**Kick-off: guided magnetic rodless air cylinder, 250 mm stroke**

Builders of small assembly machines want to shuttle trays and grippers where a piston rod has no room. We will offer them a magnetically coupled rodless air cylinder with a built-in guide, ready to bolt down. Plan for 2,000 a year, at a factory cost of no more than €90.

**Performance**
- Stroke 250 mm, horizontal. Each end can be set inward by at least 8 mm from outside.
- Thrust 100 N at 0.5 MPa, counted as pressure times area.
- Carriage speed 50 to 400 mm/s.
- Payload 5 kg standing on its base, 3 kg lying on its side, centre of mass up to 20 mm above the carriage face.
- It must survive an occasional full-speed stop with 5 kg and the air still pushing. Customers with constant hard stops will fit their own M10 x 1 shock absorbers.
- If the carriage is blocked or overloaded, nothing may break, and the operator must recover it without dismantling.

**Supply and surroundings**
- Filtered air, 0.2 to 0.7 MPa; proof pressure 1.2 MPa.
- Indoors, 5 to 60 °C.
- Both air connections M5, at the same end, with no hose that moves.

**Room**
- At most 430 long, 70 high and 40 mm wide over everything except air fittings. At most 1.2 kg.

**What it meets**
- Machine plate: M5 screws on a 50 x 20 mm grid, from below. Some customers will fix it from its side instead.
- Customer tooling: four M4 screws on 25 x 18 mm, 5 mm deep, on the carriage's top and on one side.
- Customer's position switches: 4 mm round type, held in the unit and tripped by the carriage.

The payload must not depend on anyone aligning the guide to the cylinder by feel. Processes and suppliers are open.

---

Directions: X is the travel, Y the height above the underside, Z the width. Sizes are in mm.

## What the brief turns into

1. **Bore 16.** 100 N at 0.5 MPa needs 200 mm². A 16 bore has 201. A 12 bore gives only 57 N. A 20 bore gives 220 N at 0.7 MPa, all of which the magnets would have to hold.
2. **Thrust range.** 201 mm² gives 40 N at 0.2 MPa and 141 N at 0.7 MPa. Bringing 5.3 kg to 400 mm/s within 20 takes 21 N, which leaves 19 N for friction at the lowest pressure.
3. **The hard stop sets the structure.** 5.3 kg at 400 mm/s carries about 0.4 J, and the air adds 141 N over the stopping distance.

## Keeping the payload off the tube

4. **One 9 mm ball rail under the tube, with two blocks.** Two 8 mm guide rods would sag 25 x 328³ / (48 x 200,000 x 201) = 0.46 at mid-stroke under 5 kg, if simply supported. A rail beside the tube needs the 33.5 body, 10 of guide and 10 of base: 53.5 against 40 allowed. The rail is bought, since grinding our own at 2,000 a year would not fit €90.
5. **Length.** 250 stroke + 63 carriage + 2 x 7.5 for the stops + 2 x 14 for the plates = 356.
6. **The outer magnets float.** They sit in their own carrier, which rides on the tube on acetal rings and has 0.4 to each side in the body's 26 bore. With 0.1 of ring clearance, tube and bore may lie 0.5 apart; I estimate 0.35 at worst. A stack fixed in the body would press that error onto a 0.5 tube wall.
7. **Dowels place the plates.** One 3 mm dowel on the rail's centre line locates each plate, and a 0.5 step in the base squares it.

## A coupling that lets go but comes back

8. **Four magnets and five steel pole washers in each stack.** Like poles meet within a stack, unlike poles face each other across the tube. The steel poles are 15.3 and 17.8 across, 1.25 apart. I estimate 180 N before they part, and 155 N at 70 °C, against 141 N. Three magnets would give about 180 x 3/4 = 135 N, too little.
9. **Tube 17 x 16 in stainless 304.** It must be thin and non-magnetic. At 1.2 MPa the wall sees 1.2 x 16 / (2 x 0.5) = 19 MPa.
10. **Thrust leaves through metal.** It runs from stack to cover, shim, washer and retaining ring. The shim takes up the stack's tolerance.

## Stopping 5 kg without a shock absorber

11. **A urethane column in each M10 x 1 stop bolt.** Shock absorbers as standard would charge every customer for what few need, so cost decides for urethane; the thread still takes them. The shank is 6.5 across with a 1.5 vent (31 mm²) and 17 long. At an assumed 150 MPa it gives 280 N/mm and stops the load in 2.3, at 650 N. It stands 3 proud, so the steel stays 0.7 clear at that modulus. Under about 102 MPa it strikes, so the modulus at 60 °C must be measured, and a harder grade taken if it is less.
12. **What that does to the guide.** The payload's 480 N acts 55 above the stop and the thrust 17.5 above it: (480 x 55 + 141 x 17.5) / 31.5 = 0.9 kN per block. Blocks of this size are rated about 2.5 kN static.
13. **What it does to a plate.** The dowel takes 650 N, or 64 MPa over the 3.4 of full contact in its hole. Prying on the two M4 screws is 650 x 17.5 / 8.5 = 1.3 kN, against about 6 kN of preload. The air meanwhile pushes on the other plate, with 141 N.
14. **The carriage lands first.** The piston's bumper is then still 2 from its spigot. At rest under full thrust the piston leads by an estimated 1.3 and the tip gives 0.5, so it stays clear. In a hard stop the tip gives 2.3, so the rubber touches too.

## Air to the far end, and a place for switches

15. **A 3 mm passage inside the base.** An outside pipe with M5 banjos adds about 9 to the 36 width and breaks the 40 limit. Air goes down the port plate, along the base and up the end plate. At 400 mm/s a 2.5 drilling sees 201 x 400 / 4.9 = 16 m/s.
16. **The base is an extrusion.** Passage and switch track come with the section. Drilling 3 mm through 354 would cost more than the profile.
17. **Switch track.** It is a round slot of 4.2 with a 3 mouth. A 5 x 6 magnet in the joint block's leg passes 9.8 from its axis, for an estimated 9.5 mT.

## Carriage in two pieces

18. **Joint block and slide body.** The H-shaped joint block screws down to the guide blocks from above, which a one-piece carriage would cover. The body then sits on both its walls, and three M4 cross screws pull its tongue against one wall. The finished cylinder can so be lowered on as a unit.

## Making, at 2,000 a year

- **Base, slide body, joint block:** 6063-T6 extrusions, sawn, milled where they locate, anodised. Each needs a constant section along X.
- **Plates:** 6061-T6, milled from flat bar, anodised. Their drillings are straight and start from outside faces.
- **Magnet sleeve, covers, piston ends:** 6061-T6, turned, anodised.
- **Tube:** drawn 304, faced, led in for the O-rings, polished.
- **Tie rod:** 303, turned. **Stop bolts:** 42CrMo4, turned, nickel plated.
- **Wear rings and magnet retainer:** acetal, turned. **Stop tips:** hard TPU, turned from tube.
- **Pole washers:** DC01, stamped, ground and nickel plated. **End washers:** 304, stamped.
- **Scrapers:** TPU, moulded. **Bumpers:** NBR, die cut.
- **Bought:** rail and blocks, magnets, cup seals, O-rings, retaining rings, shims, dowels, ball, plugs with their sealing washers, nuts and screws.
- **Hoses and cables:** two fixed hoses at the port plate; no cables unless switches are fitted.

## Putting it together

1. Press the dowels into the base, plug the passage, and screw down the rail with its blocks.
2. Fit magnet and retainer to the joint block; screw it to the guide blocks.
3. Build the piston on its tie rod.
4. Press one cover into the sleeve, load the outer stack, press in the second cover. Pick the shims and close the carrier into the body with its retaining rings.
5. Slide body and piston onto and into the greased tube, over a fitting sleeve, until the stacks register. Add the plates with their O-rings and ball.
6. Lower this cylinder onto dowels and joint block. Fit the plate screws from below, then the cross screws.
7. Fit stops and lock nuts, set the travel, test for leaks.

Stops are set from outside with a 5 mm key, and a 13 mm spanner for the lock nut. For new seals the unit must come off the machine, because the plate screws enter from underneath.

## Check against the brief

| Target | Verdict |
|---|---|
| Stroke 250 | Met with both bolts backed out; 244 when one stands in by 6 |
| End setting 8 | Met, 10 at each end |
| 100 N at 0.5 MPa | Met, 100.5 N before friction |
| 50 to 400 mm/s | To be tested |
| 5 kg on its base | Static load met: 50 N / 2 blocks = 25 N of 2.5 kN; 0.9 kN per block in the hard stop is within the guide's rating, but the stop is to be tested |
| 3 kg on its side | Static load met: 30 N x 68 / 2 blocks / 9 = 113 N per race, of about 1.25 kN; stop to be tested |
| Hard stop | To be tested; the urethane's stiffness is assumed |
| Overload and recovery | Air restores it only above 125 / 201 = 0.62 MPa; to be tested |
| 0.2 to 0.7 MPa, proof 1.2 MPa | Tube stress 19 MPa of about 200 at yield; plate screws 241 x 35 / 8.5 = 1.0 kN of 6; leakage to be tested |
| 5 to 60 °C | Coupling 155 N at 70 °C by estimate; to be tested |
| Both ports M5 at one end, no moving hose | Met |
| 430 x 70 x 40 | Met, 386 x 62.5 x 36 at full stroke |
| 1.2 kg | Met by estimate, 1.04 kg |
| Base grid, side fixing, tooling, M10 x 1 | Met; side fixing is four holes on 346 x 18 |
| 4 mm switches | Slot met; switching to be tested |
| No aligning by feel | Not shown yet: 0.35 of 0.5 is an estimate; the tolerances, and the base's sag when fixed from its side, must be summed |
| €90 | Not costed, to be priced before release; extruded passage, bought guide and urethane stops serve it |

Weak spots still open:
- Parted stacks catch again out of step. Bringing them back takes about 125 N, so 0.7 MPa air has only some 16 N left for seal friction, and the stops must first be backed out to full stroke. Below 0.62 MPa only a push by hand is left, with the air off. Whether an operator manages it is to be tested; if not, the stacks must change.
- The block screws hold in only 2.5 of thread, all that the bought blocks allow. The hard stop pulls 0.9 kN / 4 = 230 N on each; the tightening torque they bear is to be tested.
- The machine plate covers the switch track's mouth, so switches go in from the end and are clamped before the unit is bolted down. Customers must be asked whether they can unbolt it to reset them.

design.py (build123d, millimetres) builds the pieces and their assembly, and ends with product, the parts list, where each made piece names the folder of its shop programs. Its other words: bodies: what moves as one, the first standing still; joins: how the copies of a body hold; joints: a tree, each at 0 in the pose drawn; after: joints that move first; flexible: thin and springy; stops: copies that meet at the end of a range; cables: drawn only; order: each copy with the way it comes from, and how far; show: about six seconds of the product at work; stands: false if it is held, hung or bolted down; mounted: what a wall, door or bench holds; carries: the load of its use; yearly: how many are made in a year; spec: the ratings, loads, sizes and flows of such a product; drives: what moves each axis; tools: tool points with their payload. Part 1 of 2:

FILE: design.py
"""RMH16 x 250: guided, magnetically coupled rodless air cylinder, 16 mm bore and 250 mm stroke.

It lies on its side. X is the travel, Y the height above the underside of the base, Z the width.
Places across the width (_Z) count from the axis of the tube.
"""

from math import cos, radians, tan

from build123d import *


# Main sizes
BORE = 16
STROKE = 250
LENGTH = 106 + STROKE
TUBE_Y = 45
TABLE = 17.5  # from the tube's axis to the top table and to the side table
SLIDE_AT = -23.5  # from mid-stroke
EDGE = 0.5  # chamfer on outside edges
MOUTH = 0.2  # chamfer on holes
LEAD_IN = 0.3  # chamfer on seats, rings and the ends of the slide
ROUND = 0.5  # on edges of mouldings
DRILL_POINT = 140
PITCH = {3: 0.5, 4: 0.7, 5: 0.8, 10: 1}
CLEARANCE = {3: 3.4, 4: 4.5}  # ISO 273
CAP_HEAD = {3: (5.5, 2.5), 4: (7, 3)}  # ISO 4762: head, key
M4_SINK_D, M4_SINK_DEPTH = 7.5, 4.3

# Base
BASE_L = LENGTH - 2
BASE_T = 10.5
BASE_Z = (-16, 18)
SEAT_Y = 10  # plates and rail stand on one milled level
MOUNT_M, MOUNT_THREAD, MOUNT_DRILLED = 5, 7, 8.3
MOUNT_PITCH, MOUNT_PAIRS = 50, 7
MOUNT_Z = (-7, 13)
FOOT_SCREW_M, FOOT_SCREW_L = 4, 12  # length
FOOT_SCREW_X = 4.5  # from the plate's inner face
FOOT_SCREW_Z = (-5.5, 13.5)
FOOT_THREAD, FOOT_DRILLED = 8, 10
DOWEL_D, DOWEL_L, DOWEL_X = 3, 8, 8  # ISO 2338; on the rail's centre line, it places each plate and takes its thrust
DOWEL_TIGHT_D, DOWEL_FREE_D = 2.98, 3.04  # reamed in the base and in the plate
DOWEL_DRILL_D, DOWEL_ROOM = 2.8, 0.5
TRACK_Y, TRACK_Z, TRACK_MOUTH = 6, -12.4, 3  # switch track: its axis, its opening
TRACK_D = 4.2  # C-slot for 4 mm round switches (CMSH, DMSH)
PASSAGE_Y, PASSAGE_Z = 5, 5
PASSAGE_D = 3
PLUG_M, PLUG_L, PLUG_THREAD, PLUG_DRILLED = 4, 6, 6.3, 10  # lengths
PLUG_HEAD_D, PLUG_HEAD_H = 8, 3.1  # ISO 7045
PLUG_SEAL_D, PLUG_SEAL_T = 8.6, 1  # bonded seal for M4

# Plates
PLATE_T = 14
PLATE_TOP = 61
PLATE_Z = (-16.5, 18.5)
PLATE_X = LENGTH / 2 - PLATE_T  # inner face
FIXING_X, FIXING_SPAN = 9, 18  # side mounting, 346 x 18
FIXING_D, FIXING_SINK_D, FIXING_SINK_DEPTH = 4.5, 8, 4.5  # for ISO 4762 M4
FIXING_M, FIXING_THREAD = 5, 10  # depth
SPIGOT_D, SPIGOT_L = BORE - 0.1, 7  # it centres the tube before the mouth meets the O-ring
SPIGOT_GROOVE_D, SPIGOT_GROOVE_W, SPIGOT_GROOVE_AT = 14.4, 1.4, 2.5
RECESS_D, RECESS_DEPTH = 10, 13.5  # room for the rod nut
PORT_M, PORT_THREAD, PORT_DRILLED = 5, 6, 10.5  # M5 x 0.8 air ports
NEAR_PORT, FAR_PORT = (2.5, -4), (-2.5, 8)  # Y and Z from the tube's axis
AIRWAY_D = 2.5
AIRWAY_X, AIRWAY_Y = 5, FAR_PORT[0]
RISER_D, RISER_X, RISER_Z = 3, 4, 7.5  # passes between stop thread and fixing hole
CROSSING_Z = 6.5  # where the air crosses from plate to base
PLENUM_D, PLENUM_DEPTH = 5, 2.5  # joins the riser to the drilling in the base
GLAND_D, GLAND_DEPTH = 8, 0.8
BALL_D, BALL_SEAT_D, BALL_SEAT_DEPTH, BALL_SUNK = 3, 2.94, 3, 1.8  # pressed 0.06 tight
BALL_DRILLED = (2.8, BALL_SEAT_DEPTH + 0.5)  # before reaming

# Tube and O-rings
TUBE_D = 17
TUBE_L = 2 * PLATE_X - 0.5
TUBE_LEAD_IN = (0.3, 1.1)  # radial, along: the mouth is 0.2 wider than the fitted O-ring
TUBE_RING, PASSAGE_RING, ROD_RING = (14, 1), (6, 1), (5, 1)  # bore and cord, each squeezed 20%

# Stops
STOP_Y = 27.5
STOP_M, STOP_L, STOP_CHAMFER = 10, 33.5, 0.7
STOP_SET = (6, 0)  # how far the bolts of end plate and port plate stand in from the full stroke
STOP_ADJUST = 10  # the most that each takes off the stroke
STOP_KEY, STOP_KEY_DEPTH, STOP_KEY_DRILLED = 5.1, 5, 6.5  # for a 5 mm hexagon key
TIP_D, TIP_L, TIP_PROUD, TIP_VENT_D = 6.5, 20, 3, 1.5
TIP_FOOT_D, TIP_FOOT_L, TIP_LEAD_IN = 7.4, 3, 1  # pressed to the floor of the pocket
TIP_POCKET_D = 7.1  # guides the tip and leaves it room to bulge
LOCK_NUT_AF, LOCK_NUT_T, LOCK_NUT_TURN = 13, 3, 40

# Guide: 9 mm miniature rail with two blocks, to the MGN9C hole pattern
RAIL_W, RAIL_H, RAIL_L = 9, 6.5, 320
RAIL_PITCH, RAIL_HOLES = 20, 16
RAIL_HOLE_D, RAIL_SINK_D, RAIL_SINK_DEPTH = 3.5, 6, 3.5
RACE_Y, RACE_R = 4.6, 0.7
RAIL_SCREW_M, RAIL_SCREW_L, RAIL_THREAD, RAIL_DRILLED = 3, 8, 6, 7.5
GUIDE_H, GUIDE_GAP, GUIDE_PLAY = 10, 2, 0.02
BLOCK_W, BLOCK_L, BLOCK_CAP_L = 20, 31, 6
WIPER_W, WIPER_T, WIPER_EAR_T = 1, 1.5, 0.5
CAP_NOTCH_W, CAP_NOTCH_Y = 4, 9.3
OIL_HOLE_D, OIL_HOLE_Y, OIL_HOLE_DEPTH = 0.8, 8.4, 3
RETURN_D, RETURN_SPAN = 2, 15  # the ways on which the balls run back
BLOCK_HOLES, BLOCK_THREAD = (10, 15), 3
BLOCK_SCREW_M, BLOCK_SCREW_L = 3, 6  # 2.5 in hardened steel, all that the blocks' holes take
SEAT_PLAY = 0.1  # of rail and blocks in their seats

# Slide body and joint block
SLIDE_L = 63
SLIDE_BACK = 16  # from the tube's axis to the plain side
SEAM_Y = 33  # the body is seated on both walls of the joint block
TONGUE_W, TONGUE_Y, TONGUE_PLAY = 18, 24.2, 0.2
SLIDE_BORE = 26
TABLE_M, TABLE_THREAD, TABLE_DRILLED = 4, 5, 6.1
TABLE_HOLES = (25, 18)
CLIP_T, CLIP_GROOVE_D, CLIP_GROOVE_W, CLIP_MARGIN = 1.2, 27.2, 1.3, 1.8  # DIN 472, 26 x 1.2
CLIP_BAND, CLIP_OFFSET, CLIP_LUG_D, CLIP_EYE_D, CLIP_LUG_ANGLE = 2.8, 0.6, 4.2, 2, 25
CHANNEL_Y = 24
JOINT_BOTTOM = SEAT_Y + GUIDE_GAP
GUIDE_Y = SEAT_Y + GUIDE_H
BLOCK_X = SLIDE_L / 4
HEAD_ROOM_D, HEAD_SINK, HEAD_SLOT_DEPTH = 6, 0.5, 2.7  # for the heads of the block screws
CROSS_Y, CROSS_PITCH, CROSS_SCREWS = 28, 26.5, 3
CROSS_M, CROSS_L, CROSS_THREAD, CROSS_DRILLED = 4, 12, 9, 11
SENSOR_Y, SENSOR_Z = 15.7, -13.8  # over the switch track
SENSOR_D, SENSOR_L, SENSOR_POCKET_D = 5, 6, 5.1  # NdFeB: 9.5 mT on the switch's axis with the guide block beside it, side lobes under 3
RETAINER_SEAT_D, RETAINER_D, RETAINER_L = 5.4, 5.5, 3  # the seat is reamed
BARBS, BARB_ROOT_D, BARB_LAND = 2, 5, 0.5

# Coupling: like poles meet within each stack, unlike poles across the tube. It is rated 140 N and lets go at 180 N (155 N at 70 C).
# Once parted, 125 N put it back into register: full air does so, with the slide against a stop that is set to the full stroke
MAGNETS, MAGNET_T, POLE_T = 4, 4, 1.5
STACK_PITCH = MAGNET_T + POLE_T
STACK_END = (MAGNETS * STACK_PITCH + POLE_T) / 2
INNER_MAGNET_D, INNER_POLE_D = 15, 15.3
OUTER_MAGNET_BORE, OUTER_POLE_BORE = 18, 17.8
OUTER_D = 23.5

# Magnet carrier: two covers, pressed into a sleeve, clamp the outer stack. It rides on the tube and floats in the body's bore
FLOAT, END_PLAY = 0.4, 0.1  # across the tube to each side; along it in all
CARRIER_D = SLIDE_BORE - 2 * FLOAT
SLEEVE_BORE, SLEEVE_GRIP, SLEEVE_PRESS = OUTER_D + 0.1, 5.5, 0.04
SLEEVE_L = 2 * (STACK_END + SLEEVE_GRIP)
CLIP_X = SLIDE_L / 2 - CLIP_MARGIN - CLIP_T
END_WASHER_D, END_WASHER_BORE, END_WASHER_T = SLIDE_BORE - 0.3, 19.5, 1
END_WASHER_X = CLIP_X - END_WASHER_T
SHIM_D, SHIM_BORE, SHIM_T = SLIDE_BORE - 0.2, 19, 0.3  # DIN 988, 19 x 26; picked from 0.1 to 0.5 to leave no more than the end play
COVER_X = END_WASHER_X - SHIM_T - END_PLAY / 2  # the rim that passes the thrust to shim, washer and retaining ring
COVER_BORE, COVER_L = 18, COVER_X - STACK_END
COVER_NECK_D, COVER_NECK_L = SLEEVE_BORE + SLEEVE_PRESS, SLEEVE_GRIP + 0.5
BUSH_SEAT_D, BUSH_L, BUSH_BORE = 20, 9, TUBE_D + 0.2
BUSH_D = BUSH_SEAT_D - 0.05
SCRAPER_D, SCRAPER_L, SCRAPER_HEEL_BORE = 23.2, 4, 18
SCRAPER_SEAT_D, SCRAPER_SEAT_L = 23, SCRAPER_L + 0.1  # the scraper lies below the cover's rim and carries no thrust
SCRAPER_LIP_BORE, SCRAPER_LIP, SCRAPER_WEB = TUBE_D - 0.6, 0.7, 1.5
SCRAPER_RIM, SCRAPER_DRAFT = 1, 0.1

# Piston
ROD_D, ROD_L, ROD_HOLE_D = 5, 71, 5.1
ROD_M, ROD_END_L, ROD_THREAD = 4, 8, 6.5
ROD_NUT_AF, ROD_NUT_T = 7, 3.2  # ISO 4032 M4
WEAR_D, WEAR_L = BORE - 0.2, 6  # still free at 70 C
PISTON_D, PISTON_L = BORE - 0.5, 10.25
CUP_BORE, CUP_L, CUP_HEEL_D, CUP_LIP_D, CUP_LIP = 10, 2.55, 15.6, 17, 0.6  # cup seal 16 x 10 x 2.55, lip drawn free
CUP_GROOVE_W, CUP_GROOVE_AT = 3, 5.5
ROD_GLAND_D, ROD_GLAND_DEPTH = 6.6, 1.3
BUMPER_D, BUMPER_BORE, BUMPER_T = 14.5, 8, 2
COLLAR_D, COLLAR_T = 9.2, 1
PISTON_X = STACK_END + WEAR_L
PISTON_END_L = PISTON_L + BUMPER_T + COLLAR_T

X, Y, Z = Vector(1, 0, 0), Vector(0, 1, 0), Vector(0, 0, 1)
ENDS = (-1, 1)
STANDING = (Align.CENTER, Align.CENTER, Align.MIN)


def row(pitch, count):
    """Evenly spaced places about 0."""
    return [pitch * (k - (count - 1) / 2) for k in range(count)]


MOUNT_XS = row(MOUNT_PITCH, MOUNT_PAIRS)
RAIL_XS = row(RAIL_PITCH, RAIL_HOLES)
CROSS_XS = row(CROSS_PITCH, CROSS_SCREWS)
WIPER_XS = row(BLOCK_L - WIPER_T, 2)
BLOCK_SCREW_XS = [end * BLOCK_X + x for end in ENDS for x in row(BLOCK_HOLES[0], 2)]
BLOCK_SCREWS = [(x, z) for x in BLOCK_SCREW_XS for z in row(BLOCK_HOLES[1], 2)]
FOOT_SCREWS = [(end * (PLATE_X + FOOT_SCREW_X), z) for end in ENDS for z in FOOT_SCREW_Z]
DOWEL_XS = [end * (PLATE_X + DOWEL_X) for end in ENDS]
TABLE_PATTERN = [(x, across) for x in row(TABLE_HOLES[0], 2) for across in row(TABLE_HOLES[1], 2)]
PLATE_W = PLATE_Z[1] - PLATE_Z[0]
FOOT = SEAT_Y - TUBE_Y
RISER_L = AIRWAY_Y + AIRWAY_D / 2 - FOOT


def tap_drill(m):
    return m - PITCH[m]


def point_length(d):
    return d / 2 / tan(radians(DRILL_POINT / 2))


def drill(places, out, *steps, mouth=MOUTH, pointed=True):
    """Stepped holes in the face that looks along out. Each step is (diameter, depth), the widest first."""
    outline, above = [(0, 0)], mouth
    if mouth:
        outline.append((steps[0][0] / 2 + mouth, 0))
    for d, depth in steps:
        outline += [(d / 2, -above), (d / 2, -depth)]
        above = depth
    outline.append((0, -depth - point_length(d) * pointed))
    with BuildPart(mode=Mode.PRIVATE) as hole:
        revolve(half_section(outline), Axis.Z)
    with Locations(*[Plane(place, z_dir=out) for place in places]):
        add(hole.part, mode=Mode.SUBTRACT)


def tap(places, out, m, thread, drilled):
    """Blind tapped holes."""
    drill(places, out, (m, thread), (tap_drill(m), drilled))


def dowel_hole(places, out, d, depth):
    """Blind reamed holes."""
    drill(places, out, (d, depth), (DOWEL_DRILL_D, depth + DOWEL_ROOM), mouth=LEAD_IN)


def half_section(outline):
    """The sketch of a turned piece from (radius, z) corners."""
    with BuildSketch(Plane.XZ, mode=Mode.PRIVATE) as section:
        Polygon(*outline, align=None)
    return section.sketch


def between(y, z, mode=Mode.ADD):
    """A rectangle of a cross section, from and to in Y and in Z."""
    with Locations((min(y), min(z))):
        Rectangle(abs(y[1] - y[0]), abs(z[1] - z[0]), align=Align.MIN, mode=mode)


def ring(outside, bore, thickness, edge=0):
    with BuildPart() as piece:
        with BuildSketch():
            Circle(outside / 2)
            if bore:
                Circle(bore / 2, mode=Mode.SUBTRACT)
        extrude(amount=thickness)
        if edge:
            chamfer(piece.edges().filter_by(GeomType.CIRCLE), edge)
    return piece.part


# Frame


def base_section():
    """The extrusion, with its air passage and switch track."""
    with BuildSketch(Plane.YZ, mode=Mode.PRIVATE) as section:
        between((0, BASE_T), BASE_Z)
        chamfer(section.vertices(), EDGE)
        between((0, TRACK_Y), [TRACK_Z + z for z in row(TRACK_MOUTH, 2)], Mode.SUBTRACT)
        chamfer(section.vertices().sort_by_distance((0, TRACK_Z, 0))[:2], LEAD_IN)
        with Locations((TRACK_Y, TRACK_Z)):
            Circle(TRACK_D / 2, mode=Mode.SUBTRACT)
        with Locations((PASSAGE_Y, PASSAGE_Z)):
            Circle(PASSAGE_D / 2, mode=Mode.SUBTRACT)
    return section.sketch


def make_base():
    """Origin: the middle of the underside, below the tube."""
    with BuildPart() as base:
        extrude(base_section(), amount=BASE_L / 2, both=True)
        with BuildSketch(Plane.XZ.offset(-SEAT_Y)):
            Rectangle(BASE_L, RAIL_W + SEAT_PLAY)
            with Locations(*[(end * (PLATE_X + PLATE_T / 2), sum(PLATE_Z) / 2) for end in ENDS]):
                Rectangle(PLATE_T + SEAT_PLAY, PLATE_W)
        extrude(amount=SEAT_Y - BASE_T, mode=Mode.SUBTRACT)
        tap([(x, SEAT_Y, 0) for x in RAIL_XS], Y, RAIL_SCREW_M, RAIL_THREAD, RAIL_DRILLED)
        tap([(x, 0, z) for x in MOUNT_XS for z in MOUNT_Z], -Y, MOUNT_M, MOUNT_THREAD, MOUNT_DRILLED)
        drill([(x, 0, z) for x, z in FOOT_SCREWS], -Y, (M4_SINK_D, M4_SINK_DEPTH), (CLEARANCE[FOOT_SCREW_M], BASE_T))
        dowel_hole([(x, SEAT_Y, 0) for x in DOWEL_XS], Y, DOWEL_TIGHT_D, DOWEL_L / 2)
        for end in ENDS:
            drill([(end * (PLATE_X + AIRWAY_X), SEAT_Y, PASSAGE_Z)], Y, (AIRWAY_D, SEAT_Y - PASSAGE_Y), mouth=0)
            tap([(end * BASE_L / 2, PASSAGE_Y, PASSAGE_Z)], X * end, PLUG_M, PLUG_THREAD, PLUG_DRILLED)
    return base.part


def plate(end):
    """What both plates share. Origin: the tube's axis on the inner face; the outer face looks along end * X."""
    with BuildPart() as piece:
        with BuildSketch(Plane.YZ):
            between((FOOT, PLATE_TOP - TUBE_Y), PLATE_Z)
        extrude(amount=end * PLATE_T)
        shoulder = piece.edges().sort_by_distance((0, FOOT, 0))[0]  # stays sharp: the step of the base squares the plate on its dowel
        chamfer([edge for edge in piece.edges() if edge != shoulder], EDGE)
        inner_face = Plane((0, 0, 0), z_dir=X * -end)
        with BuildSketch(inner_face):
            Circle(SPIGOT_D / 2)
        extrude(amount=SPIGOT_L)
        chamfer(piece.edges().filter_by(GeomType.CIRCLE).sort_by(Axis((0, 0, 0), X * end))[0], EDGE)
        with BuildSketch(inner_face.offset(SPIGOT_GROOVE_AT)):
            Circle(BORE / 2)
            Circle(SPIGOT_GROOVE_D / 2, mode=Mode.SUBTRACT)
        extrude(amount=SPIGOT_GROOVE_W, mode=Mode.SUBTRACT)
        drill([X * -end * SPIGOT_L], X * -end, (RECESS_D, RECESS_DEPTH))
        for x, out in ((0, X * -end), (end * PLATE_T, X * end)):
            drill([(x, STOP_Y - TUBE_Y, 0)], out, (STOP_M, PLATE_T / 2))
        fixings = [(end * FIXING_X, y) for y in row(FIXING_SPAN, 2)]
        drill([(*at, PLATE_Z[0]) for at in fixings], -Z, (FIXING_SINK_D, FIXING_SINK_DEPTH), (FIXING_D, PLATE_W - FIXING_THREAD))
        drill([(*at, PLATE_Z[1]) for at in fixings], Z, (FIXING_M, FIXING_THREAD), pointed=False)
        tap([(end * FOOT_SCREW_X, FOOT, z) for z in FOOT_SCREW_Z], -Y, FOOT_SCREW_M, FOOT_THREAD, FOOT_DRILLED)
        dowel_hole([(end * DOWEL_X, FOOT, 0)], -Y, DOWEL_FREE_D, DOWEL_L / 2 + DOWEL_ROOM)
        drill([(end * AIRWAY_X, FOOT, CROSSING_Z)], -Y, (GLAND_D, GLAND_DEPTH), (PLENUM_D, PLENUM_DEPTH), mouth=0, pointed=False)
        drill([(end * RISER_X, FOOT, RISER_Z)], -Y, (RISER_D, RISER_L), mouth=0)
    return piece.part


def make_port_plate():
    """One port opens into the recess; the other meets the riser and feeds the far chamber through the base."""
    with BuildPart() as piece:
        add(plate(1))
        tap([(PLATE_T, *port) for port in (NEAR_PORT, FAR_PORT)], X, PORT_M, PORT_THREAD, PORT_DRILLED)
    return piece.part


def make_end_plate():
    """A cross drilling, shut by a ball, joins the riser to the recess."""
    with BuildPart() as piece:
        add(plate(-1))
        drill([(-AIRWAY_X, AIRWAY_Y, PLATE_Z[1])], Z, (BALL_SEAT_D, BALL_SEAT_DEPTH), BALL_DRILLED, (AIRWAY_D, PLATE_Z[1]))
    return piece.part


def make_tube():
    radial, along = TUBE_LEAD_IN
    half = [(BORE / 2, TUBE_L / 2 - along), (BORE / 2 + radial, TUBE_L / 2), (TUBE_D / 2, TUBE_L / 2)]
    with BuildPart() as tube:
        revolve(half_section(half + [(r, -z) for r, z in reversed(half)]), Axis.Z)
    return tube.part


def make_stop_bolt():
    """M10 x 1 all along; the tip's pocket at z = 0, the key's socket at the top."""
    with BuildPart() as bolt:
        Cylinder(STOP_M / 2, STOP_L, align=STANDING)
        chamfer(bolt.edges().filter_by(GeomType.CIRCLE), STOP_CHAMFER)
        drill([(0, 0, 0)], -Z, (TIP_POCKET_D, TIP_L - TIP_PROUD), mouth=LEAD_IN, pointed=False)
        drill([(0, 0, STOP_L)], Z, (STOP_KEY, STOP_KEY_DRILLED), mouth=EDGE)
        with BuildSketch(Plane.XY.offset(STOP_L)):
            RegularPolygon(STOP_KEY / 2, 6, major_radius=False)
        extrude(amount=-STOP_KEY_DEPTH, mode=Mode.SUBTRACT)
    return bolt.part


def tip_flank():
    """The stop tip's flank as (radius, z) corners."""
    shank, foot, step = TIP_D / 2, TIP_FOOT_D / 2, TIP_L - TIP_FOOT_L
    return [(shank - LEAD_IN, 0), (shank, LEAD_IN), (shank, step), (foot, step), (foot, TIP_L - TIP_LEAD_IN), (foot - LEAD_IN, TIP_L)]


def make_stop_tip():
    """A column of 64 Shore D urethane that gives along its whole shank; its striking face is z = 0."""
    vent = TIP_VENT_D / 2
    with BuildPart() as tip:
        revolve(half_section([(vent, 0), *tip_flank(), (vent, TIP_L)]), Axis.Z)
    return tip.part


# Slide


def body_section(stock=0):
    """The body's outline about the tube's axis; stock is left on both tables, on the seat and on the tongue's flanks."""
    seam, half = SEAM_Y - TUBE_Y - stock, TONGUE_W / 2 + stock
    with BuildSketch(Plane.YZ, mode=Mode.PRIVATE) as section:
        between((seam, TABLE + stock), (-TABLE - stock, SLIDE_BACK))
        between((TONGUE_Y - TUBE_Y, seam), (-half, half))
        corners = section.vertices().sort_by_distance((seam, 0, 0))[2:]
        chamfer(corners, EDGE)
    return section.sketch


def make_slide_body():
    """Origin: the middle of the bore."""
    with BuildPart() as body:
        extrude(body_section(), amount=SLIDE_L / 2, both=True)
        chamfer(body.edges().filter_by(Plane.YZ), LEAD_IN)
        for end in ENDS:
            drill([X * end * SLIDE_L / 2], X * end, (SLIDE_BORE, SLIDE_L / 2), mouth=LEAD_IN)
            with BuildSketch(Plane.YZ.offset(end * (SLIDE_L / 2 - CLIP_MARGIN))):
                Circle(CLIP_GROOVE_D / 2)
            extrude(amount=-end * CLIP_GROOVE_W, mode=Mode.SUBTRACT)
        with BuildSketch(Plane.XZ.offset(TUBE_Y - TONGUE_Y)):
            with Locations(*[(x, 0) for x in BLOCK_SCREW_XS]):
                Rectangle(HEAD_ROOM_D, TONGUE_W)
        extrude(amount=-HEAD_SLOT_DEPTH, mode=Mode.SUBTRACT)
        tap([(x, TABLE, z) for x, z in TABLE_PATTERN], Y, TABLE_M, TABLE_THREAD, TABLE_DRILLED)
        tap([(x, y, -TABLE) for x, y in TABLE_PATTERN], -Z, TABLE_M, TABLE_THREAD, TABLE_DRILLED)
        tap([(x, CROSS_Y - TUBE_Y, -TONGUE_W / 2) for x in CROSS_XS], -Z, CROSS_M, CROSS_THREAD, CROSS_DRILLED)
    return body.part


def joint_section(stock=0):
    """An H: the upper channel takes the body's tongue, the lower the guide blocks. Stock is left in both, and on top."""
    top, seat = SEAM_Y + stock, (BLOCK_W + SEAT_PLAY) / 2 - stock
    with BuildSketch(Plane.YZ, mode=Mode.PRIVATE) as section:
        between((JOINT_BOTTOM - GUIDE_Y, top - GUIDE_Y), (-TABLE, SLIDE_BACK))
        chamfer(section.vertices(), EDGE)
        between((CHANNEL_Y - GUIDE_Y + stock, top - GUIDE_Y), (stock - TONGUE_W / 2, TONGUE_W / 2 + TONGUE_PLAY - stock), Mode.SUBTRACT)
        between((JOINT_BOTTOM - GUIDE_Y, -stock), (-seat, seat), Mode.SUBTRACT)
        levels = section.vertices().group_by(Axis.X)
        chamfer([corner for rim in (levels[0], levels[-1]) for corner in rim.sort_by(Axis.Y)[1:3]], LEAD_IN + stock)
    return section.sketch


def make_joint_block():
    """Origin: the middle of the seat of the guide blocks."""
    with BuildPart() as block:
        extrude(joint_section(), amount=SLIDE_L / 2, both=True)
        chamfer(block.edges().filter_by(Plane.YZ), LEAD_IN)
        head_room, shank = (HEAD_ROOM_D, SEAM_Y - CHANNEL_Y + HEAD_SINK), (CLEARANCE[BLOCK_SCREW_M], SEAM_Y - GUIDE_Y)
        drill([(x, SEAM_Y - GUIDE_Y, z) for x, z in BLOCK_SCREWS], Y, head_room, shank, mouth=0)
        drill([(x, CROSS_Y - GUIDE_Y, -TABLE) for x in CROSS_XS], -Z, (M4_SINK_D, M4_SINK_DEPTH), (CLEARANCE[CROSS_M], TABLE))
        seat, pocket = (RETAINER_SEAT_D, RETAINER_L), (SENSOR_POCKET_D, RETAINER_L + SENSOR_L)
        drill([(SLIDE_L / 2, SENSOR_Y - GUIDE_Y, SENSOR_Z)], X, seat, pocket, mouth=LEAD_IN, pointed=False)
    return block.part


def make_magnet_sleeve():
    """Keeps the outer stack true to the wear rings."""
    with BuildPart() as sleeve:
        add(ring(CARRIER_D, SLEEVE_BORE, SLEEVE_L))
        chamfer(sleeve.edges().filter_by(GeomType.CIRCLE).group_by(SortBy.RADIUS)[0], LEAD_IN)
        chamfer(sleeve.edges().filter_by(GeomType.CIRCLE).group_by(SortBy.RADIUS)[-1], MOUTH)
    return sleeve.part


def make_body_cover():
    """Its neck is pressed into the sleeve until it bears on the outer stack at z = 0. It houses a wear ring and a scraper."""
    with BuildPart() as cover:
        Cylinder(COVER_NECK_D / 2, COVER_NECK_L, align=STANDING)
        with Locations((0, 0, COVER_NECK_L)):
            Cylinder(CARRIER_D / 2, COVER_L - COVER_NECK_L, align=STANDING)
        rims = cover.edges().filter_by(GeomType.CIRCLE).sort_by(Axis.Z)
        chamfer([rims[0], rims[-1]], LEAD_IN)
        drill([(0, 0, COVER_L)], Z, (SCRAPER_SEAT_D, SCRAPER_SEAT_L), (COVER_BORE, COVER_L), mouth=LEAD_IN)
        drill([(0, 0, COVER_L - SCRAPER_SEAT_L)], Z, (BUSH_SEAT_D, BUSH_L), mouth=LEAD_IN, pointed=False)
    return cover.part


def make_body_wear_ring():
    return ring(BUSH_D, BUSH_BORE, BUSH_L, LEAD_IN)


def make_scraper():
    """Its heel is z = 0; the lip looks outward and is drawn free, a little inside the tube."""
    outside, lip, heel = SCRAPER_D / 2, SCRAPER_LIP_BORE / 2, SCRAPER_HEEL_BORE / 2
    rim = outside - SCRAPER_RIM
    outline = [(heel, 0), (outside - SCRAPER_DRAFT, 0), (outside, SCRAPER_L), (rim, SCRAPER_L), (rim - SCRAPER_DRAFT, SCRAPER_WEB)]
    outline += [((heel + lip) / 2 + SCRAPER_LIP, SCRAPER_WEB), (lip + SCRAPER_LIP, SCRAPER_L), (lip, SCRAPER_L)]
    with BuildPart() as scraper:
        revolve(half_section(outline), Axis.Z)
    return scraper.part


def make_end_washer():
    return ring(END_WASHER_D, END_WASHER_BORE, END_WASHER_T)


def make_outer_pole_washer():
    return ring(OUTER_D, OUTER_POLE_BORE, POLE_T)


def barbs():
    """The retainer's flank as (radius, z) corners."""
    pitch = RETAINER_L / BARBS
    barb = [(RETAINER_D / 2, 0), (RETAINER_D / 2, BARB_LAND), (BARB_ROOT_D / 2, pitch)]
    return [(r, k * pitch + z) for k in range(BARBS) for r, z in barb]


def make_magnet_retainer():
    """A barbed plug; its outer face is z = 0."""
    with BuildPart() as retainer:
        revolve(half_section([(0, 0), *barbs(), (0, RETAINER_L)]), Axis.Z)
    return retainer.part


# Piston


def make_tie_rod():
    shoulder, lead = ROD_L / 2 - ROD_END_L, (ROD_D - ROD_M) / 2
    half = [(0, ROD_L / 2), (ROD_M / 2 - EDGE, ROD_L / 2), (ROD_M / 2, ROD_L / 2 - EDGE), (ROD_M / 2, shoulder), (ROD_D / 2, shoulder - 2 * lead)]
    with BuildPart() as rod:
        revolve(half_section(half + [(r, -z) for r, z in reversed(half)]), Axis.Z)
    return rod.part


def make_inner_pole_washer():
    return ring(INNER_POLE_D, ROD_HOLE_D, POLE_T)


def make_piston_wear_ring():
    return ring(WEAR_D, ROD_HOLE_D, WEAR_L, LEAD_IN)


def make_piston_end():
    """Bears on the wear ring at z = 0. Two grooves hold the cup seal and the bumper."""
    with BuildPart() as piston:
        Cylinder(PISTON_D / 2, PISTON_L, align=STANDING)
        chamfer(piston.edges().filter_by(GeomType.CIRCLE), LEAD_IN)
        with Locations((0, 0, PISTON_L)):
            Cylinder(BUMPER_BORE / 2, BUMPER_T, align=STANDING)
        with Locations((0, 0, PISTON_L + BUMPER_T)):
            Cylinder(COLLAR_D / 2, COLLAR_T, align=STANDING)
        chamfer(piston.edges().sort_by(Axis.Z)[-1], LEAD_IN)
        with BuildSketch(Plane.XY.offset(CUP_GROOVE_AT)):
            Circle(BORE / 2)
            Circle(CUP_BORE / 2, mode=Mode.SUBTRACT)
        extrude(amount=CUP_GROOVE_W, mode=Mode.SUBTRACT)
        drill([(0, 0, 0)], -Z, (ROD_GLAND_D, ROD_GLAND_DEPTH), (ROD_HOLE_D, PISTON_END_L))
    return piston.part


def make_bumper():
    return ring(BUMPER_D, BUMPER_BORE, BUMPER_T)


# Bought parts


def rail_section(play=0):
    with BuildSketch(Plane.YZ, mode=Mode.PRIVATE) as section:
        between((0, RAIL_H + play), (-RAIL_W / 2 - play, RAIL_W / 2 + play))
        chamfer(section.vertices(), LEAD_IN)
        with Locations(*[(RACE_Y, z) for z in row(RAIL_W, 2)]):
            Circle(RACE_R - play, mode=Mode.SUBTRACT)
    return section.sketch


def make_rail():
    with BuildPart() as rail:
        extrude(rail_section(), amount=RAIL_L / 2, both=True)
        drill([(x, RAIL_H, 0) for x in RAIL_XS], Y, (RAIL_SINK_D, RAIL_SINK_DEPTH), (RAIL_HOLE_D, RAIL_H))
    return rail.part


def return_section():
    with BuildSketch(Plane.YZ, mode=Mode.PRIVATE) as section:
        with Locations(*[(RACE_Y, z) for z in row(RETURN_SPAN, 2)]):
            Circle(RETURN_D / 2)
    return section.sketch


def make_guide_block():
    """Origin: on the underside of the rail."""
    with BuildPart() as block:
        with BuildSketch(Plane.YZ) as section:
            between((GUIDE_GAP, GUIDE_H), row(BLOCK_W, 2))
            chamfer(section.vertices(), LEAD_IN)
        extrude(amount=BLOCK_L / 2 - BLOCK_CAP_L, both=True)
        extrude(rail_section(GUIDE_PLAY), amount=BLOCK_L, both=True, mode=Mode.SUBTRACT)
        extrude(return_section(), amount=BLOCK_L, both=True, mode=Mode.SUBTRACT)
        holes = [(x, GUIDE_H, z) for x in row(BLOCK_HOLES[0], 2) for z in row(BLOCK_HOLES[1], 2)]
        drill(holes, Y, (BLOCK_SCREW_M, BLOCK_THREAD), mouth=0)
    return block.part


def wiper_blank():
    """A wiper before the rail's outline is cut from it; an ear on each side keys it into its cap."""
    with BuildPart(mode=Mode.PRIVATE) as blank:
        with BuildSketch(Plane.YZ):
            between((GUIDE_GAP, RAIL_H + WIPER_W), row(RAIL_W + 2 * WIPER_W, 2))
        extrude(amount=WIPER_T / 2, both=True)
        with BuildSketch(Plane.YZ):
            between((GUIDE_GAP + WIPER_W, RAIL_H), row(RAIL_W + 4 * WIPER_W, 2))
        extrude(amount=WIPER_EAR_T / 2, both=True)
    return blank.part


def make_guide_wiper():
    """The lip in the face of each end cap. Origin: on the underside of the rail."""
    with BuildPart() as wiper:
        add(wiper_blank())
        extrude(rail_section(GUIDE_PLAY), amount=WIPER_T, both=True, mode=Mode.SUBTRACT)
    return wiper.part


def make_guide_end_caps():
    """The two plastic caps of a guide block, in which its balls turn back. Origin: as the block's."""
    with BuildPart() as caps:
        with BuildSketch(*[Plane.YZ.offset(x) for x in row(BLOCK_L - BLOCK_CAP_L, 2)]) as section:
            between((GUIDE_GAP, GUIDE_H - MOUTH), row(BLOCK_W - 2 * MOUTH, 2))
            fillet(section.vertices(), ROUND)
            between((CAP_NOTCH_Y, GUIDE_H), row(CAP_NOTCH_W, 2), Mode.SUBTRACT)
        extrude(amount=BLOCK_CAP_L / 2, both=True)
        add([Pos(X=x) * wiper_blank() for x in WIPER_XS], mode=Mode.SUBTRACT)
        for end in ENDS:
            drill([(end * BLOCK_L / 2, OIL_HOLE_Y, 0)], X * end, (OIL_HOLE_D, OIL_HOLE_DEPTH), mouth=0, pointed=False)
        extrude(rail_section(SEAT_PLAY), amount=BLOCK_L, both=True, mode=Mode.SUBTRACT)
        extrude(return_section(), amount=BLOCK_L / 2 - BLOCK_CAP_L, both=True)
    return caps.part


def make_retaining_ring():
    lug_r = CLIP_GROOVE_D / 2 - CLIP_LUG_D / 2 - 0.1
    with BuildPart() as clip:
        with BuildSketch():
            Circle(CLIP_GROOVE_D / 2)
            with Locations((CLIP_OFFSET, 0)):
                Circle(CLIP_GROOVE_D / 2 - CLIP_BAND + CLIP_OFFSET, mode=Mode.SUBTRACT)
            gap = CLIP_GROOVE_D * tan(radians(CLIP_LUG_ANGLE))
            Polygon((0, 0), (CLIP_GROOVE_D, -gap), (CLIP_GROOVE_D, gap), align=None, mode=Mode.SUBTRACT)
            with PolarLocations(lug_r, 2, -CLIP_LUG_ANGLE, 2 * CLIP_LUG_ANGLE, endpoint=True):
                Circle(CLIP_LUG_D / 2)
                Circle(CLIP_EYE_D / 2, mode=Mode.SUBTRACT)
        extrude(amount=CLIP_T)
    return clip.part


def make_piston_seal():
    """Its heel is z = 0; the lips look toward the air."""
    bore, lip, middle = CUP_BORE / 2, CUP_LIP_D / 2, (CUP_BORE + BORE) / 4
    outline = [(bore, 0), (CUP_HEEL_D / 2, 0), (lip, CUP_L - CUP_LIP), (lip, CUP_L), (lip - 1.5 * CUP_LIP, CUP_L), (middle, CUP_L / 2), (bore + CUP_LIP, CUP_L), (bore, CUP_L)]
    with BuildPart() as seal:
        revolve(half_section(outline), Axis.Z)
    return seal.part


def make_o_ring(bore, cord):
    with BuildPart() as o_ring:
        Torus((bore + cord) / 2, cord / 2)
    return o_ring.part


def make_cap_screw(m, length):
    head, key = CAP_HEAD[m]
    with BuildPart() as screw:
        Cylinder(head / 2, m, align=STANDING)
        with Locations((0, 0, -length)):
            Cylinder(m / 2, length, align=STANDING)
        rims = screw.edges().filter_by(GeomType.CIRCLE).sort_by(Axis.Z)
        chamfer([rims[0], rims[-1]], m / 10)
        with BuildSketch(Plane.XY.offset(m)):
            RegularPolygon(key / 2, 6, major_radius=False)
        extrude(amount=-0.55 * m, mode=Mode.SUBTRACT)
    return screw.part


def make_plug():
    """Pan head screw with a cross recess."""
    with BuildPart() as plug:
        Cylinder(PLUG_HEAD_D / 2, PLUG_HEAD_H, align=STANDING)
        fillet(plug.edges().sort_by(Axis.Z)[-1], 0.55 * PLUG_HEAD_H)
        with Locations((0, 0, -PLUG_L)):
            Cylinder(PLUG_M / 2, PLUG_L, align=STANDING)
        chamfer(plug.edges().sort_by(Axis.Z)[0], EDGE)
        for plane in (Plane.XZ, Plane.YZ):
            with BuildSketch(plane):
                with Locations((0, PLUG_HEAD_H)):
                    Trapezoid(1.1 * PLUG_M, PLUG_M / 2, 55, rotation=180, align=(Align.CENTER, Align.MIN))
            extrude(amount=PLUG_M / 8, both=True, mode=Mode.SUBTRACT)
    return plug.part


def make_nut(m, across, thickness):
    corner = across / 2 / cos(radians(30))
    drop = (corner - across / 2) * tan(radians(30))
    outline = [(m / 2, 0), (across / 2, 0), (corner, drop), (corner, thickness - drop), (across / 2, thickness), (m / 2, thickness)]
    with BuildPart() as nut:
        with BuildSketch():
            RegularPolygon(corner, 6)
        extrude(amount=thickness)
        revolve(half_section(outline), Axis.Z, mode=Mode.INTERSECT)
    return nut.part


def make_ball():
    with BuildPart() as ball:
        Sphere(BALL_D / 2)
    return ball.part


def make_dowel():
    return ring(DOWEL_D, 0, DOWEL_L, LEAD_IN)


def make_plug_seal():
    return ring(PLUG_SEAL_D, PLUG_M, PLUG_SEAL_T)


def make_shim():
    return ring(SHIM_D, SHIM_BORE, SHIM_T)


def make_inner_magnet():
    return ring(INNER_MAGNET_D, ROD_HOLE_D, MAGNET_T, MOUTH)


def make_outer_magnet():
    return ring(OUTER_D, OUTER_MAGNET_BORE, MAGNET_T, MOUTH)


def make_sensor_magnet():
    return ring(SENSOR_D, 0, SENSOR_L, MOUTH)


def spot(x, y=TUBE_Y, z=0):
    """A point of the product; the side table is its lowest face."""
    return [x, y, TABLE + z]


def at(x, y=TUBE_Y, z=0, along=Z):
    """Places a piece with its own Z along the given direction."""
    return Plane(spot(x, y, z), x_dir=Z if along.X else X, z_dir=along).location


def pair(x, y=TUBE_Y, z=0, about=0):
    """Two places, x to each side of about, with the piece's own Z looking outward."""
    return [at(about + end * x, y, z, X * end) for end in ENDS]


def on_stops(behind):
    """A place on each stop, so far behind its striking face."""
    return [at(end * (STOP_X - set_in + behind), STOP_Y, along=X * end) for end, set_in in zip(ENDS, STOP_SET)]

STOP_X = (STROKE + SLIDE_L) / 2  # the tips at full stroke; the piston's bumper is then still 2 from its spigot
POLE_XS = [SLIDE_AT + x - POLE_T / 2 for x in row(STACK_PITCH, MAGNETS + 1)]
MAGNET_XS = [SLIDE_AT + x - MAGNET_T / 2 for x in row(STACK_PITCH, MAGNETS)]
POCKET_X = SLIDE_AT + SLIDE_L / 2

if __name__ == "__main__":
    stop_bolt, stop_tip, lock_nut = make_stop_bolt(), make_stop_tip(), make_nut(STOP_M, LOCK_NUT_AF, LOCK_NUT_T)
    plug, plug_seal, dowel = make_plug(), make_plug_seal(), make_dowel()
    tube_ring, passage_ring, rod_ring = make_o_ring(*TUBE_RING), make_o_ring(*PASSAGE_RING), make_o_ring(*ROD_RING)
    plate_screw, cross_screw = make_cap_screw(FOOT_SCREW_M, FOOT_SCREW_L), make_cap_screw(CROSS_M, CROSS_L)
    rail_screw, block_screw = make_cap_screw(RAIL_SCREW_M, RAIL_SCREW_L), make_cap_screw(BLOCK_SCREW_M, BLOCK_SCREW_L)
    guide_block, guide_end_caps, guide_wiper = make_guide_block(), make_guide_end_caps(), make_guide_wiper()
    outer_pole, outer_magnet = make_outer_pole_washer(), make_outer_magnet()
    cover, body_wear_ring, scraper = make_body_cover(), make_body_wear_ring(), make_scraper()
    shim, end_washer, retaining_ring = make_shim(), make_end_washer(), make_retaining_ring()
    inner_pole, inner_magnet = make_inner_pole_washer(), make_inner_magnet()
    piston_wear_ring, piston_end, piston_seal = make_piston_wear_ring(), make_piston_end(), make_piston_seal()
    bumper, rod_nut = make_bumper(), make_nut(ROD_M, ROD_NUT_AF, ROD_NUT_T)

    assembly = Compound(children=[
        at(0, 0) * make_base(),  # Base-1
        at(PLATE_X) * make_port_plate(),  # Port plate-1
        at(-PLATE_X) * make_end_plate(),  # End plate-1
        at(0, along=X) * make_tube(),  # Tube-1
        at(-PLATE_X - AIRWAY_X, TUBE_Y + AIRWAY_Y, PLATE_Z[1] - BALL_SUNK) * make_ball(),  # Sealing ball-1
        *[place * tube_ring for place in pair(PLATE_X - SPIGOT_GROOVE_AT - SPIGOT_GROOVE_W / 2)],  # Tube O-ring
        *[at(end * (PLATE_X + AIRWAY_X), SEAT_Y + GLAND_DEPTH / 2, CROSSING_Z, Y) * passage_ring for end in ENDS],  # Passage O-ring
        *[at(x, M4_SINK_DEPTH, z, -Y) * plate_screw for x, z in FOOT_SCREWS],  # Plate screw
        *[at(x, SEAT_Y - DOWEL_L / 2, 0, Y) * dowel for x in DOWEL_XS],  # Dowel
        *[place * plug_seal for place in pair(BASE_L / 2, PASSAGE_Y, PASSAGE_Z)],  # Plug seal
        *[place * plug for place in pair(BASE_L / 2 + PLUG_SEAL_T, PASSAGE_Y, PASSAGE_Z)],  # Passage plug
        *[place * stop_tip for place in on_stops(0)],  # Stop tip
        *[place * stop_bolt for place in on_stops(TIP_PROUD)],  # Stop bolt
        *[place * Rot(Z=-LOCK_NUT_TURN) * lock_nut for place in pair(LENGTH / 2, STOP_Y)],  # Lock nut
        at(0, SEAT_Y) * make_rail(),  # Rail-1
        *[at(x, SEAT_Y + RAIL_H - RAIL_SINK_DEPTH, 0, Y) * rail_screw for x in RAIL_XS],  # Rail screw
        *[at(SLIDE_AT + end * BLOCK_X, SEAT_Y) * guide_block for end in ENDS],  # Guide block
        *[at(SLIDE_AT + end * BLOCK_X, SEAT_Y) * guide_end_caps for end in ENDS],  # Guide end caps
        *[at(SLIDE_AT + end * BLOCK_X + x, SEAT_Y) * guide_wiper for end in ENDS for x in WIPER_XS],  # Guide wiper
        at(SLIDE_AT, GUIDE_Y) * make_joint_block(),  # Joint block-1
        *[at(SLIDE_AT + x, CHANNEL_Y - HEAD_SINK, z, Y) * block_screw for x, z in BLOCK_SCREWS],  # Block screw
        at(POCKET_X - RETAINER_L, SENSOR_Y, SENSOR_Z, -X) * make_sensor_magnet(),  # Sensor magnet-1
        at(POCKET_X, SENSOR_Y, SENSOR_Z, -X) * make_magnet_retainer(),  # Magnet retainer-1
        at(SLIDE_AT) * make_slide_body(),  # Slide body-1
        *[at(SLIDE_AT + x, CROSS_Y, M4_SINK_DEPTH - TABLE, -Z) * cross_screw for x in CROSS_XS],  # Cross screw
        *[at(x, along=X) * outer_pole for x in POLE_XS],  # Outer pole washer
        *[at(x, along=X) * outer_magnet for x in MAGNET_XS],  # Outer magnet
        at(SLIDE_AT - SLEEVE_L / 2, along=X) * make_magnet_sleeve(),  # Magnet sleeve-1
        *[place * cover for place in pair(STACK_END, about=SLIDE_AT)],  # Body cover
        *[place * body_wear_ring for place in pair(COVER_X - SCRAPER_SEAT_L - BUSH_L, about=SLIDE_AT)],  # Body wear ring
        *[place * scraper for place in pair(COVER_X - SCRAPER_SEAT_L, about=SLIDE_AT)],  # Scraper
        *[place * shim for place in pair(END_WASHER_X - SHIM_T, about=SLIDE_AT)],  # Shim
        *[place * end_washer for place in pair(END_WASHER_X, about=SLIDE_AT)],  # End washer
        *[place * Rot(Z=180) * retaining_ring for place in pair(CLIP_X, about=SLIDE_AT)],  # Retaining ring
        at(SLIDE_AT, along=X) * make_tie_rod(),  # Tie rod-1
        *[at(x, along=X) * inner_pole for x in POLE_XS],  # Inner pole washer
        *[at(x, along=X) * inner_magnet for x in MAGNET_XS],  # Inner magnet
        *[place * piston_wear_ring for place in pair(STACK_END, about=SLIDE_AT)],  # Piston wear ring
        *[place * rod_ring for place in pair(PISTON_X + ROD_GLAND_DEPTH - ROD_RING[1] / 2, about=SLIDE_AT)],  # Rod O-ring
        *[place * piston_end for place in pair(PISTON_X, about=SLIDE_AT)],  # Piston end
        *[place * piston_seal for place in pair(PISTON_X + CUP_GROOVE_AT, about=SLIDE_AT)],  # Piston seal
        *[place * bumper for place in pair(PISTON_X + PISTON_L, about=SLIDE_AT)],  # Bumper
        *[place * rod_nut for place in pair(PISTON_X + PISTON_END_L, about=SLIDE_AT)],  # Rod nut
    ])


def copies(name, count=2):
    return [f"{name}-{k + 1}" for k in range(count)]


def put(names, way=None, travel=20):
    step = {"put": [names] if isinstance(names, str) else names}
    return step | {"from": list(way), "travel": travel} if way else step


def at_both_ends(*names):
    """Steps that put each of these pieces on from its own end."""
    return [put(f"{name}-{k}", X * end) for k, end in enumerate(ENDS, 1) for name in names]


def stack(side):
    """Pole washers and magnets in turn."""
    names = [name for both in zip(copies(f"{side} pole washer", MAGNETS), copies(f"{side} magnet", MAGNETS)) for name in both]
    return names + [f"{side} pole washer-{MAGNETS + 1}"]


def guide_unit(k):
    """The parts of one guide block, as it is sold."""
    return [f"Guide block-{k}", f"Guide end caps-{k}", f"Guide wiper-{2 * k - 1}", f"Guide wiper-{2 * k}"]


def made(name, material, finish, **more):
    return {name: {"folder": name.lower().replace(" ", "_"), "material": material, "finish": finish, **more}}


def thread(m, start, end, male=False):
    return {"male": male, "d": m, "pitch": PITCH[m], "from": start, "to": end}


def turns(mm):
    """The degrees that move a stop bolt or its nut so far."""
    return 360 * mm / PITCH[STOP_M]


def stop_joints(k, end, set_in, plate_copy):
    """A stop bolt in its plate, and the lock nut on the bolt; both count outward."""
    screw = {"type": "screw", "pitch": PITCH[STOP_M], "at": spot(end * LENGTH / 2, STOP_Y), "axis": [end, 0, 0]}
    out, further = turns(set_in), turns(STOP_ADJUST - set_in)
    bolt, nut = f"stop {k}", f"lock nut {k}"
    return [
        {"name": bolt, "on": "frame", "moves": bolt, "range": [-further, out], "after": {nut: further}, "holds_by": [f"Lock nut-{k}", plate_copy], **screw},
        {"name": nut, "on": bolt, "moves": nut, "range": [-out, further], "after": {bolt: out}, **screw},
    ]


ANODISED = "anodised aluminium"
GUIDE = f"miniature linear ball guide size {RAIL_W}, rail {RAIL_L} long with two blocks {BLOCK_W} x {BLOCK_L}"
TRAVEL = (-STROKE / 2 - SLIDE_AT, STROKE / 2 - SLIDE_AT)
FULL_STROKE = {"stop 1": turns(STOP_SET[0]), "lock nut 1": -turns(STOP_SET[0])}  # the bolt backed out, its nut run down again
PAYLOAD_KG = 5  # the rating when it stands on its base; on its side it is rated 3
TABLE_MIDDLE = spot(SLIDE_AT, TUBE_Y + TABLE)
PISTON_PAIRS = ("Piston wear ring", "Rod O-ring", "Piston end", "Piston seal", "Bumper", "Rod nut")
BODY_PAIRS = ("Body cover", "Body wear ring", "Scraper", "Shim", "End washer", "Retaining ring")

product = {
    "name": "RMH16 x 250 guided magnetic rodless air cylinder",
    "yearly": 2000,
    "pieces": {
        **made("Base", "aluminium 6063-T6", ANODISED),
        **made("Port plate", "aluminium 6061-T6", ANODISED, threads=[thread(STOP_M, [0, STOP_Y - TUBE_Y, 0], [PLATE_T, STOP_Y - TUBE_Y, 0])]),
        **made("End plate", "aluminium 6061-T6", ANODISED, threads=[thread(STOP_M, [0, STOP_Y - TUBE_Y, 0], [-PLATE_T, STOP_Y - TUBE_Y, 0])]),
        **made("Tube", "stainless steel 304", "polished stainless steel"),
        **made("Stop bolt", "alloy steel 42CrMo4", "nickel steel", threads=[thread(STOP_M, [0, 0, 0], [0, 0, STOP_L], male=True)]),
        **made("Stop tip", "TPU", "#e4e2d6 plastic"),
        **made("Slide body", "aluminium 6063-T6", ANODISED),
        **made("Joint block", "aluminium 6063-T6", ANODISED),
        **made("Magnet retainer", "acetal (POM)", "#e4e2d6 plastic"),
        **made("Outer pole washer", "steel DC01", "nickel steel"),
        **made("Magnet sleeve", "aluminium 6061-T6", ANODISED),
        **made("Body cover", "aluminium 6061-T6", ANODISED),
        **made("Body wear ring", "acetal (POM)", "white plastic"),
        **made("Scraper", "TPU", "black plastic"),
        **made("End washer", "stainless steel 304", "stainless steel"),
        **made("Tie rod", "stainless steel 303", "stainless steel"),
        **made("Inner pole washer", "steel DC01", "nickel steel"),
        **made("Piston wear ring", "acetal (POM)", "white plastic"),
        **made("Piston end", "aluminium 6061-T6", ANODISED),
        **made("Bumper", "rubber NBR", "black rubber"),
        "Rail": {"bought": GUIDE, "material": "stainless steel 420", "finish": "steel", "grams": 120},
        "Guide block": {"bought": GUIDE, "material": "stainless steel 420", "finish": "steel", "grams": 14.4,
                        "threads": [thread(BLOCK_SCREW_M, [x, GUIDE_H, z], [x, GUIDE_H - BLOCK_THREAD, z]) for x in row(BLOCK_HOLES[0], 2) for z in row(BLOCK_HOLES[1], 2)]},
        "Guide end caps": {"bought": GUIDE, "material": "acetal (POM)", "finish": "#1c3f9a plastic", "grams": 1.6},
        "Guide wiper": {"bought": GUIDE, "material": "rubber NBR", "finish": "black rubber", "grams": 0.04},
        "Inner magnet": {"bought": f"NdFeB N35H ring magnet {INNER_MAGNET_D} x {ROD_HOLE_D} x {MAGNET_T}, axial", "material": "neodymium", "finish": "dark grey nickel", "grams": 4.7},
        "Outer magnet": {"bought": f"NdFeB N35H ring magnet {OUTER_D} x {OUTER_MAGNET_BORE} x {MAGNET_T}, axial", "material": "neodymium", "finish": "dark grey nickel", "grams": 5.4},
        "Sensor magnet": {"bought": f"MAGNET {SENSOR_D}x{SENSOR_L}"},
        "Piston seal": {"bought": f"pneumatic piston cup seal {BORE} x {CUP_BORE} x {CUP_L}, TPU", "material": "TPU", "finish": "#c9a227 plastic", "grams": 0.3},
        "Retaining ring": {"bought": f"internal circlip DIN 472 {SLIDE_BORE} x {CLIP_T}", "material": "spring steel", "finish": "steel", "flexible": True, "grams": 1.6},
        "Shim": {"bought": f"shim ring DIN 988 {SHIM_BORE} x {SLIDE_BORE} x {SHIM_T}", "material": "stainless steel 304", "finish": "stainless steel", "grams": 0.6},
        "Dowel": {"bought": f"ISO2338 {DOWEL_D}x{DOWEL_L}"},
        "Tube O-ring": {"bought": "ORING {}x{}".format(*TUBE_RING), "material": "rubber NBR"},
        "Passage O-ring": {"bought": "ORING {}x{}".format(*PASSAGE_RING), "material": "rubber NBR"},
        "Rod O-ring": {"bought": "ORING {}x{}".format(*ROD_RING), "material": "rubber NBR"},
        "Sealing ball": {"bought": f"BALL {BALL_D}", "material": "stainless steel 304"},
        "Plug seal": {"bought": f"bonded sealing washer M{PLUG_M}, brass faced with NBR", "material": "brass C260", "finish": "brass", "grams": 0.4},
        "Passage plug": {"bought": f"ISO7045 M{PLUG_M}x{PLUG_L}", "finish": "nickel steel"},
        "Lock nut": {"bought": f"thin lock nut M{STOP_M} x {PITCH[STOP_M]}, {LOCK_NUT_AF} across flats", "material": "steel C45", "finish": "nickel steel", "grams": 1.6,
                     "threads": [thread(STOP_M, [0, 0, 0], [0, 0, LOCK_NUT_T])]},
        "Rod nut": {"bought": f"ISO4032 M{ROD_M}", "material": "stainless steel 304", "finish": "stainless steel"},
        "Plate screw": {"bought": f"ISO4762 M{FOOT_SCREW_M}x{FOOT_SCREW_L}", "finish": "nickel steel"},
        "Cross screw": {"bought": f"ISO4762 M{CROSS_M}x{CROSS_L}", "finish": "nickel steel"},
        "Rail screw": {"bought": f"ISO4762 M{RAIL_SCREW_M}x{RAIL_SCREW_L}", "finish": "nickel steel"},
        "Block screw": {"bought": f"ISO4762 M{BLOCK_SCREW_M}x{BLOCK_SCREW_L}", "finish": "nickel steel"},
    },
    # The piston is listed with the slide; it leads by 1.3 at full thrust, is free to spin, and breaks away under overload
    "bodies": {
        "frame": ["Base-1"],
        "slide": [
            "Slide body-1", "Joint block-1", "Sensor magnet-1", "Magnet retainer-1", "Magnet sleeve-1", "Tie rod-1",
            *guide_unit(1), *guide_unit(2), *copies("Block screw", len(BLOCK_SCREWS)), *copies("Cross screw", CROSS_SCREWS),
            *stack("Outer"), *stack("Inner"), *[copy for name in BODY_PAIRS + PISTON_PAIRS for copy in copies(name)],
        ],
        **{f"stop {k}": [f"Stop bolt-{k}", f"Stop tip-{k}"] for k in (1, 2)},
        **{f"lock nut {k}": [f"Lock nut-{k}"] for k in (1, 2)},
    },
    "joins": [
        ["Sealing ball-1", "End plate-1", "press"],
        ["Magnet retainer-1", "Joint block-1", "press"],
        *[[dowel, "Base-1", "press"] for dowel in copies("Dowel")],
        *[[cover, "Magnet sleeve-1", "press"] for cover in copies("Body cover")],
        *[[tip, bolt, "press"] for tip, bolt in zip(copies("Stop tip"), copies("Stop bolt"))],
        ["Inner magnet-2", "Outer magnet-2", "magnet"],  # all four pairs pull, through the tube's wall and without touching
    ],
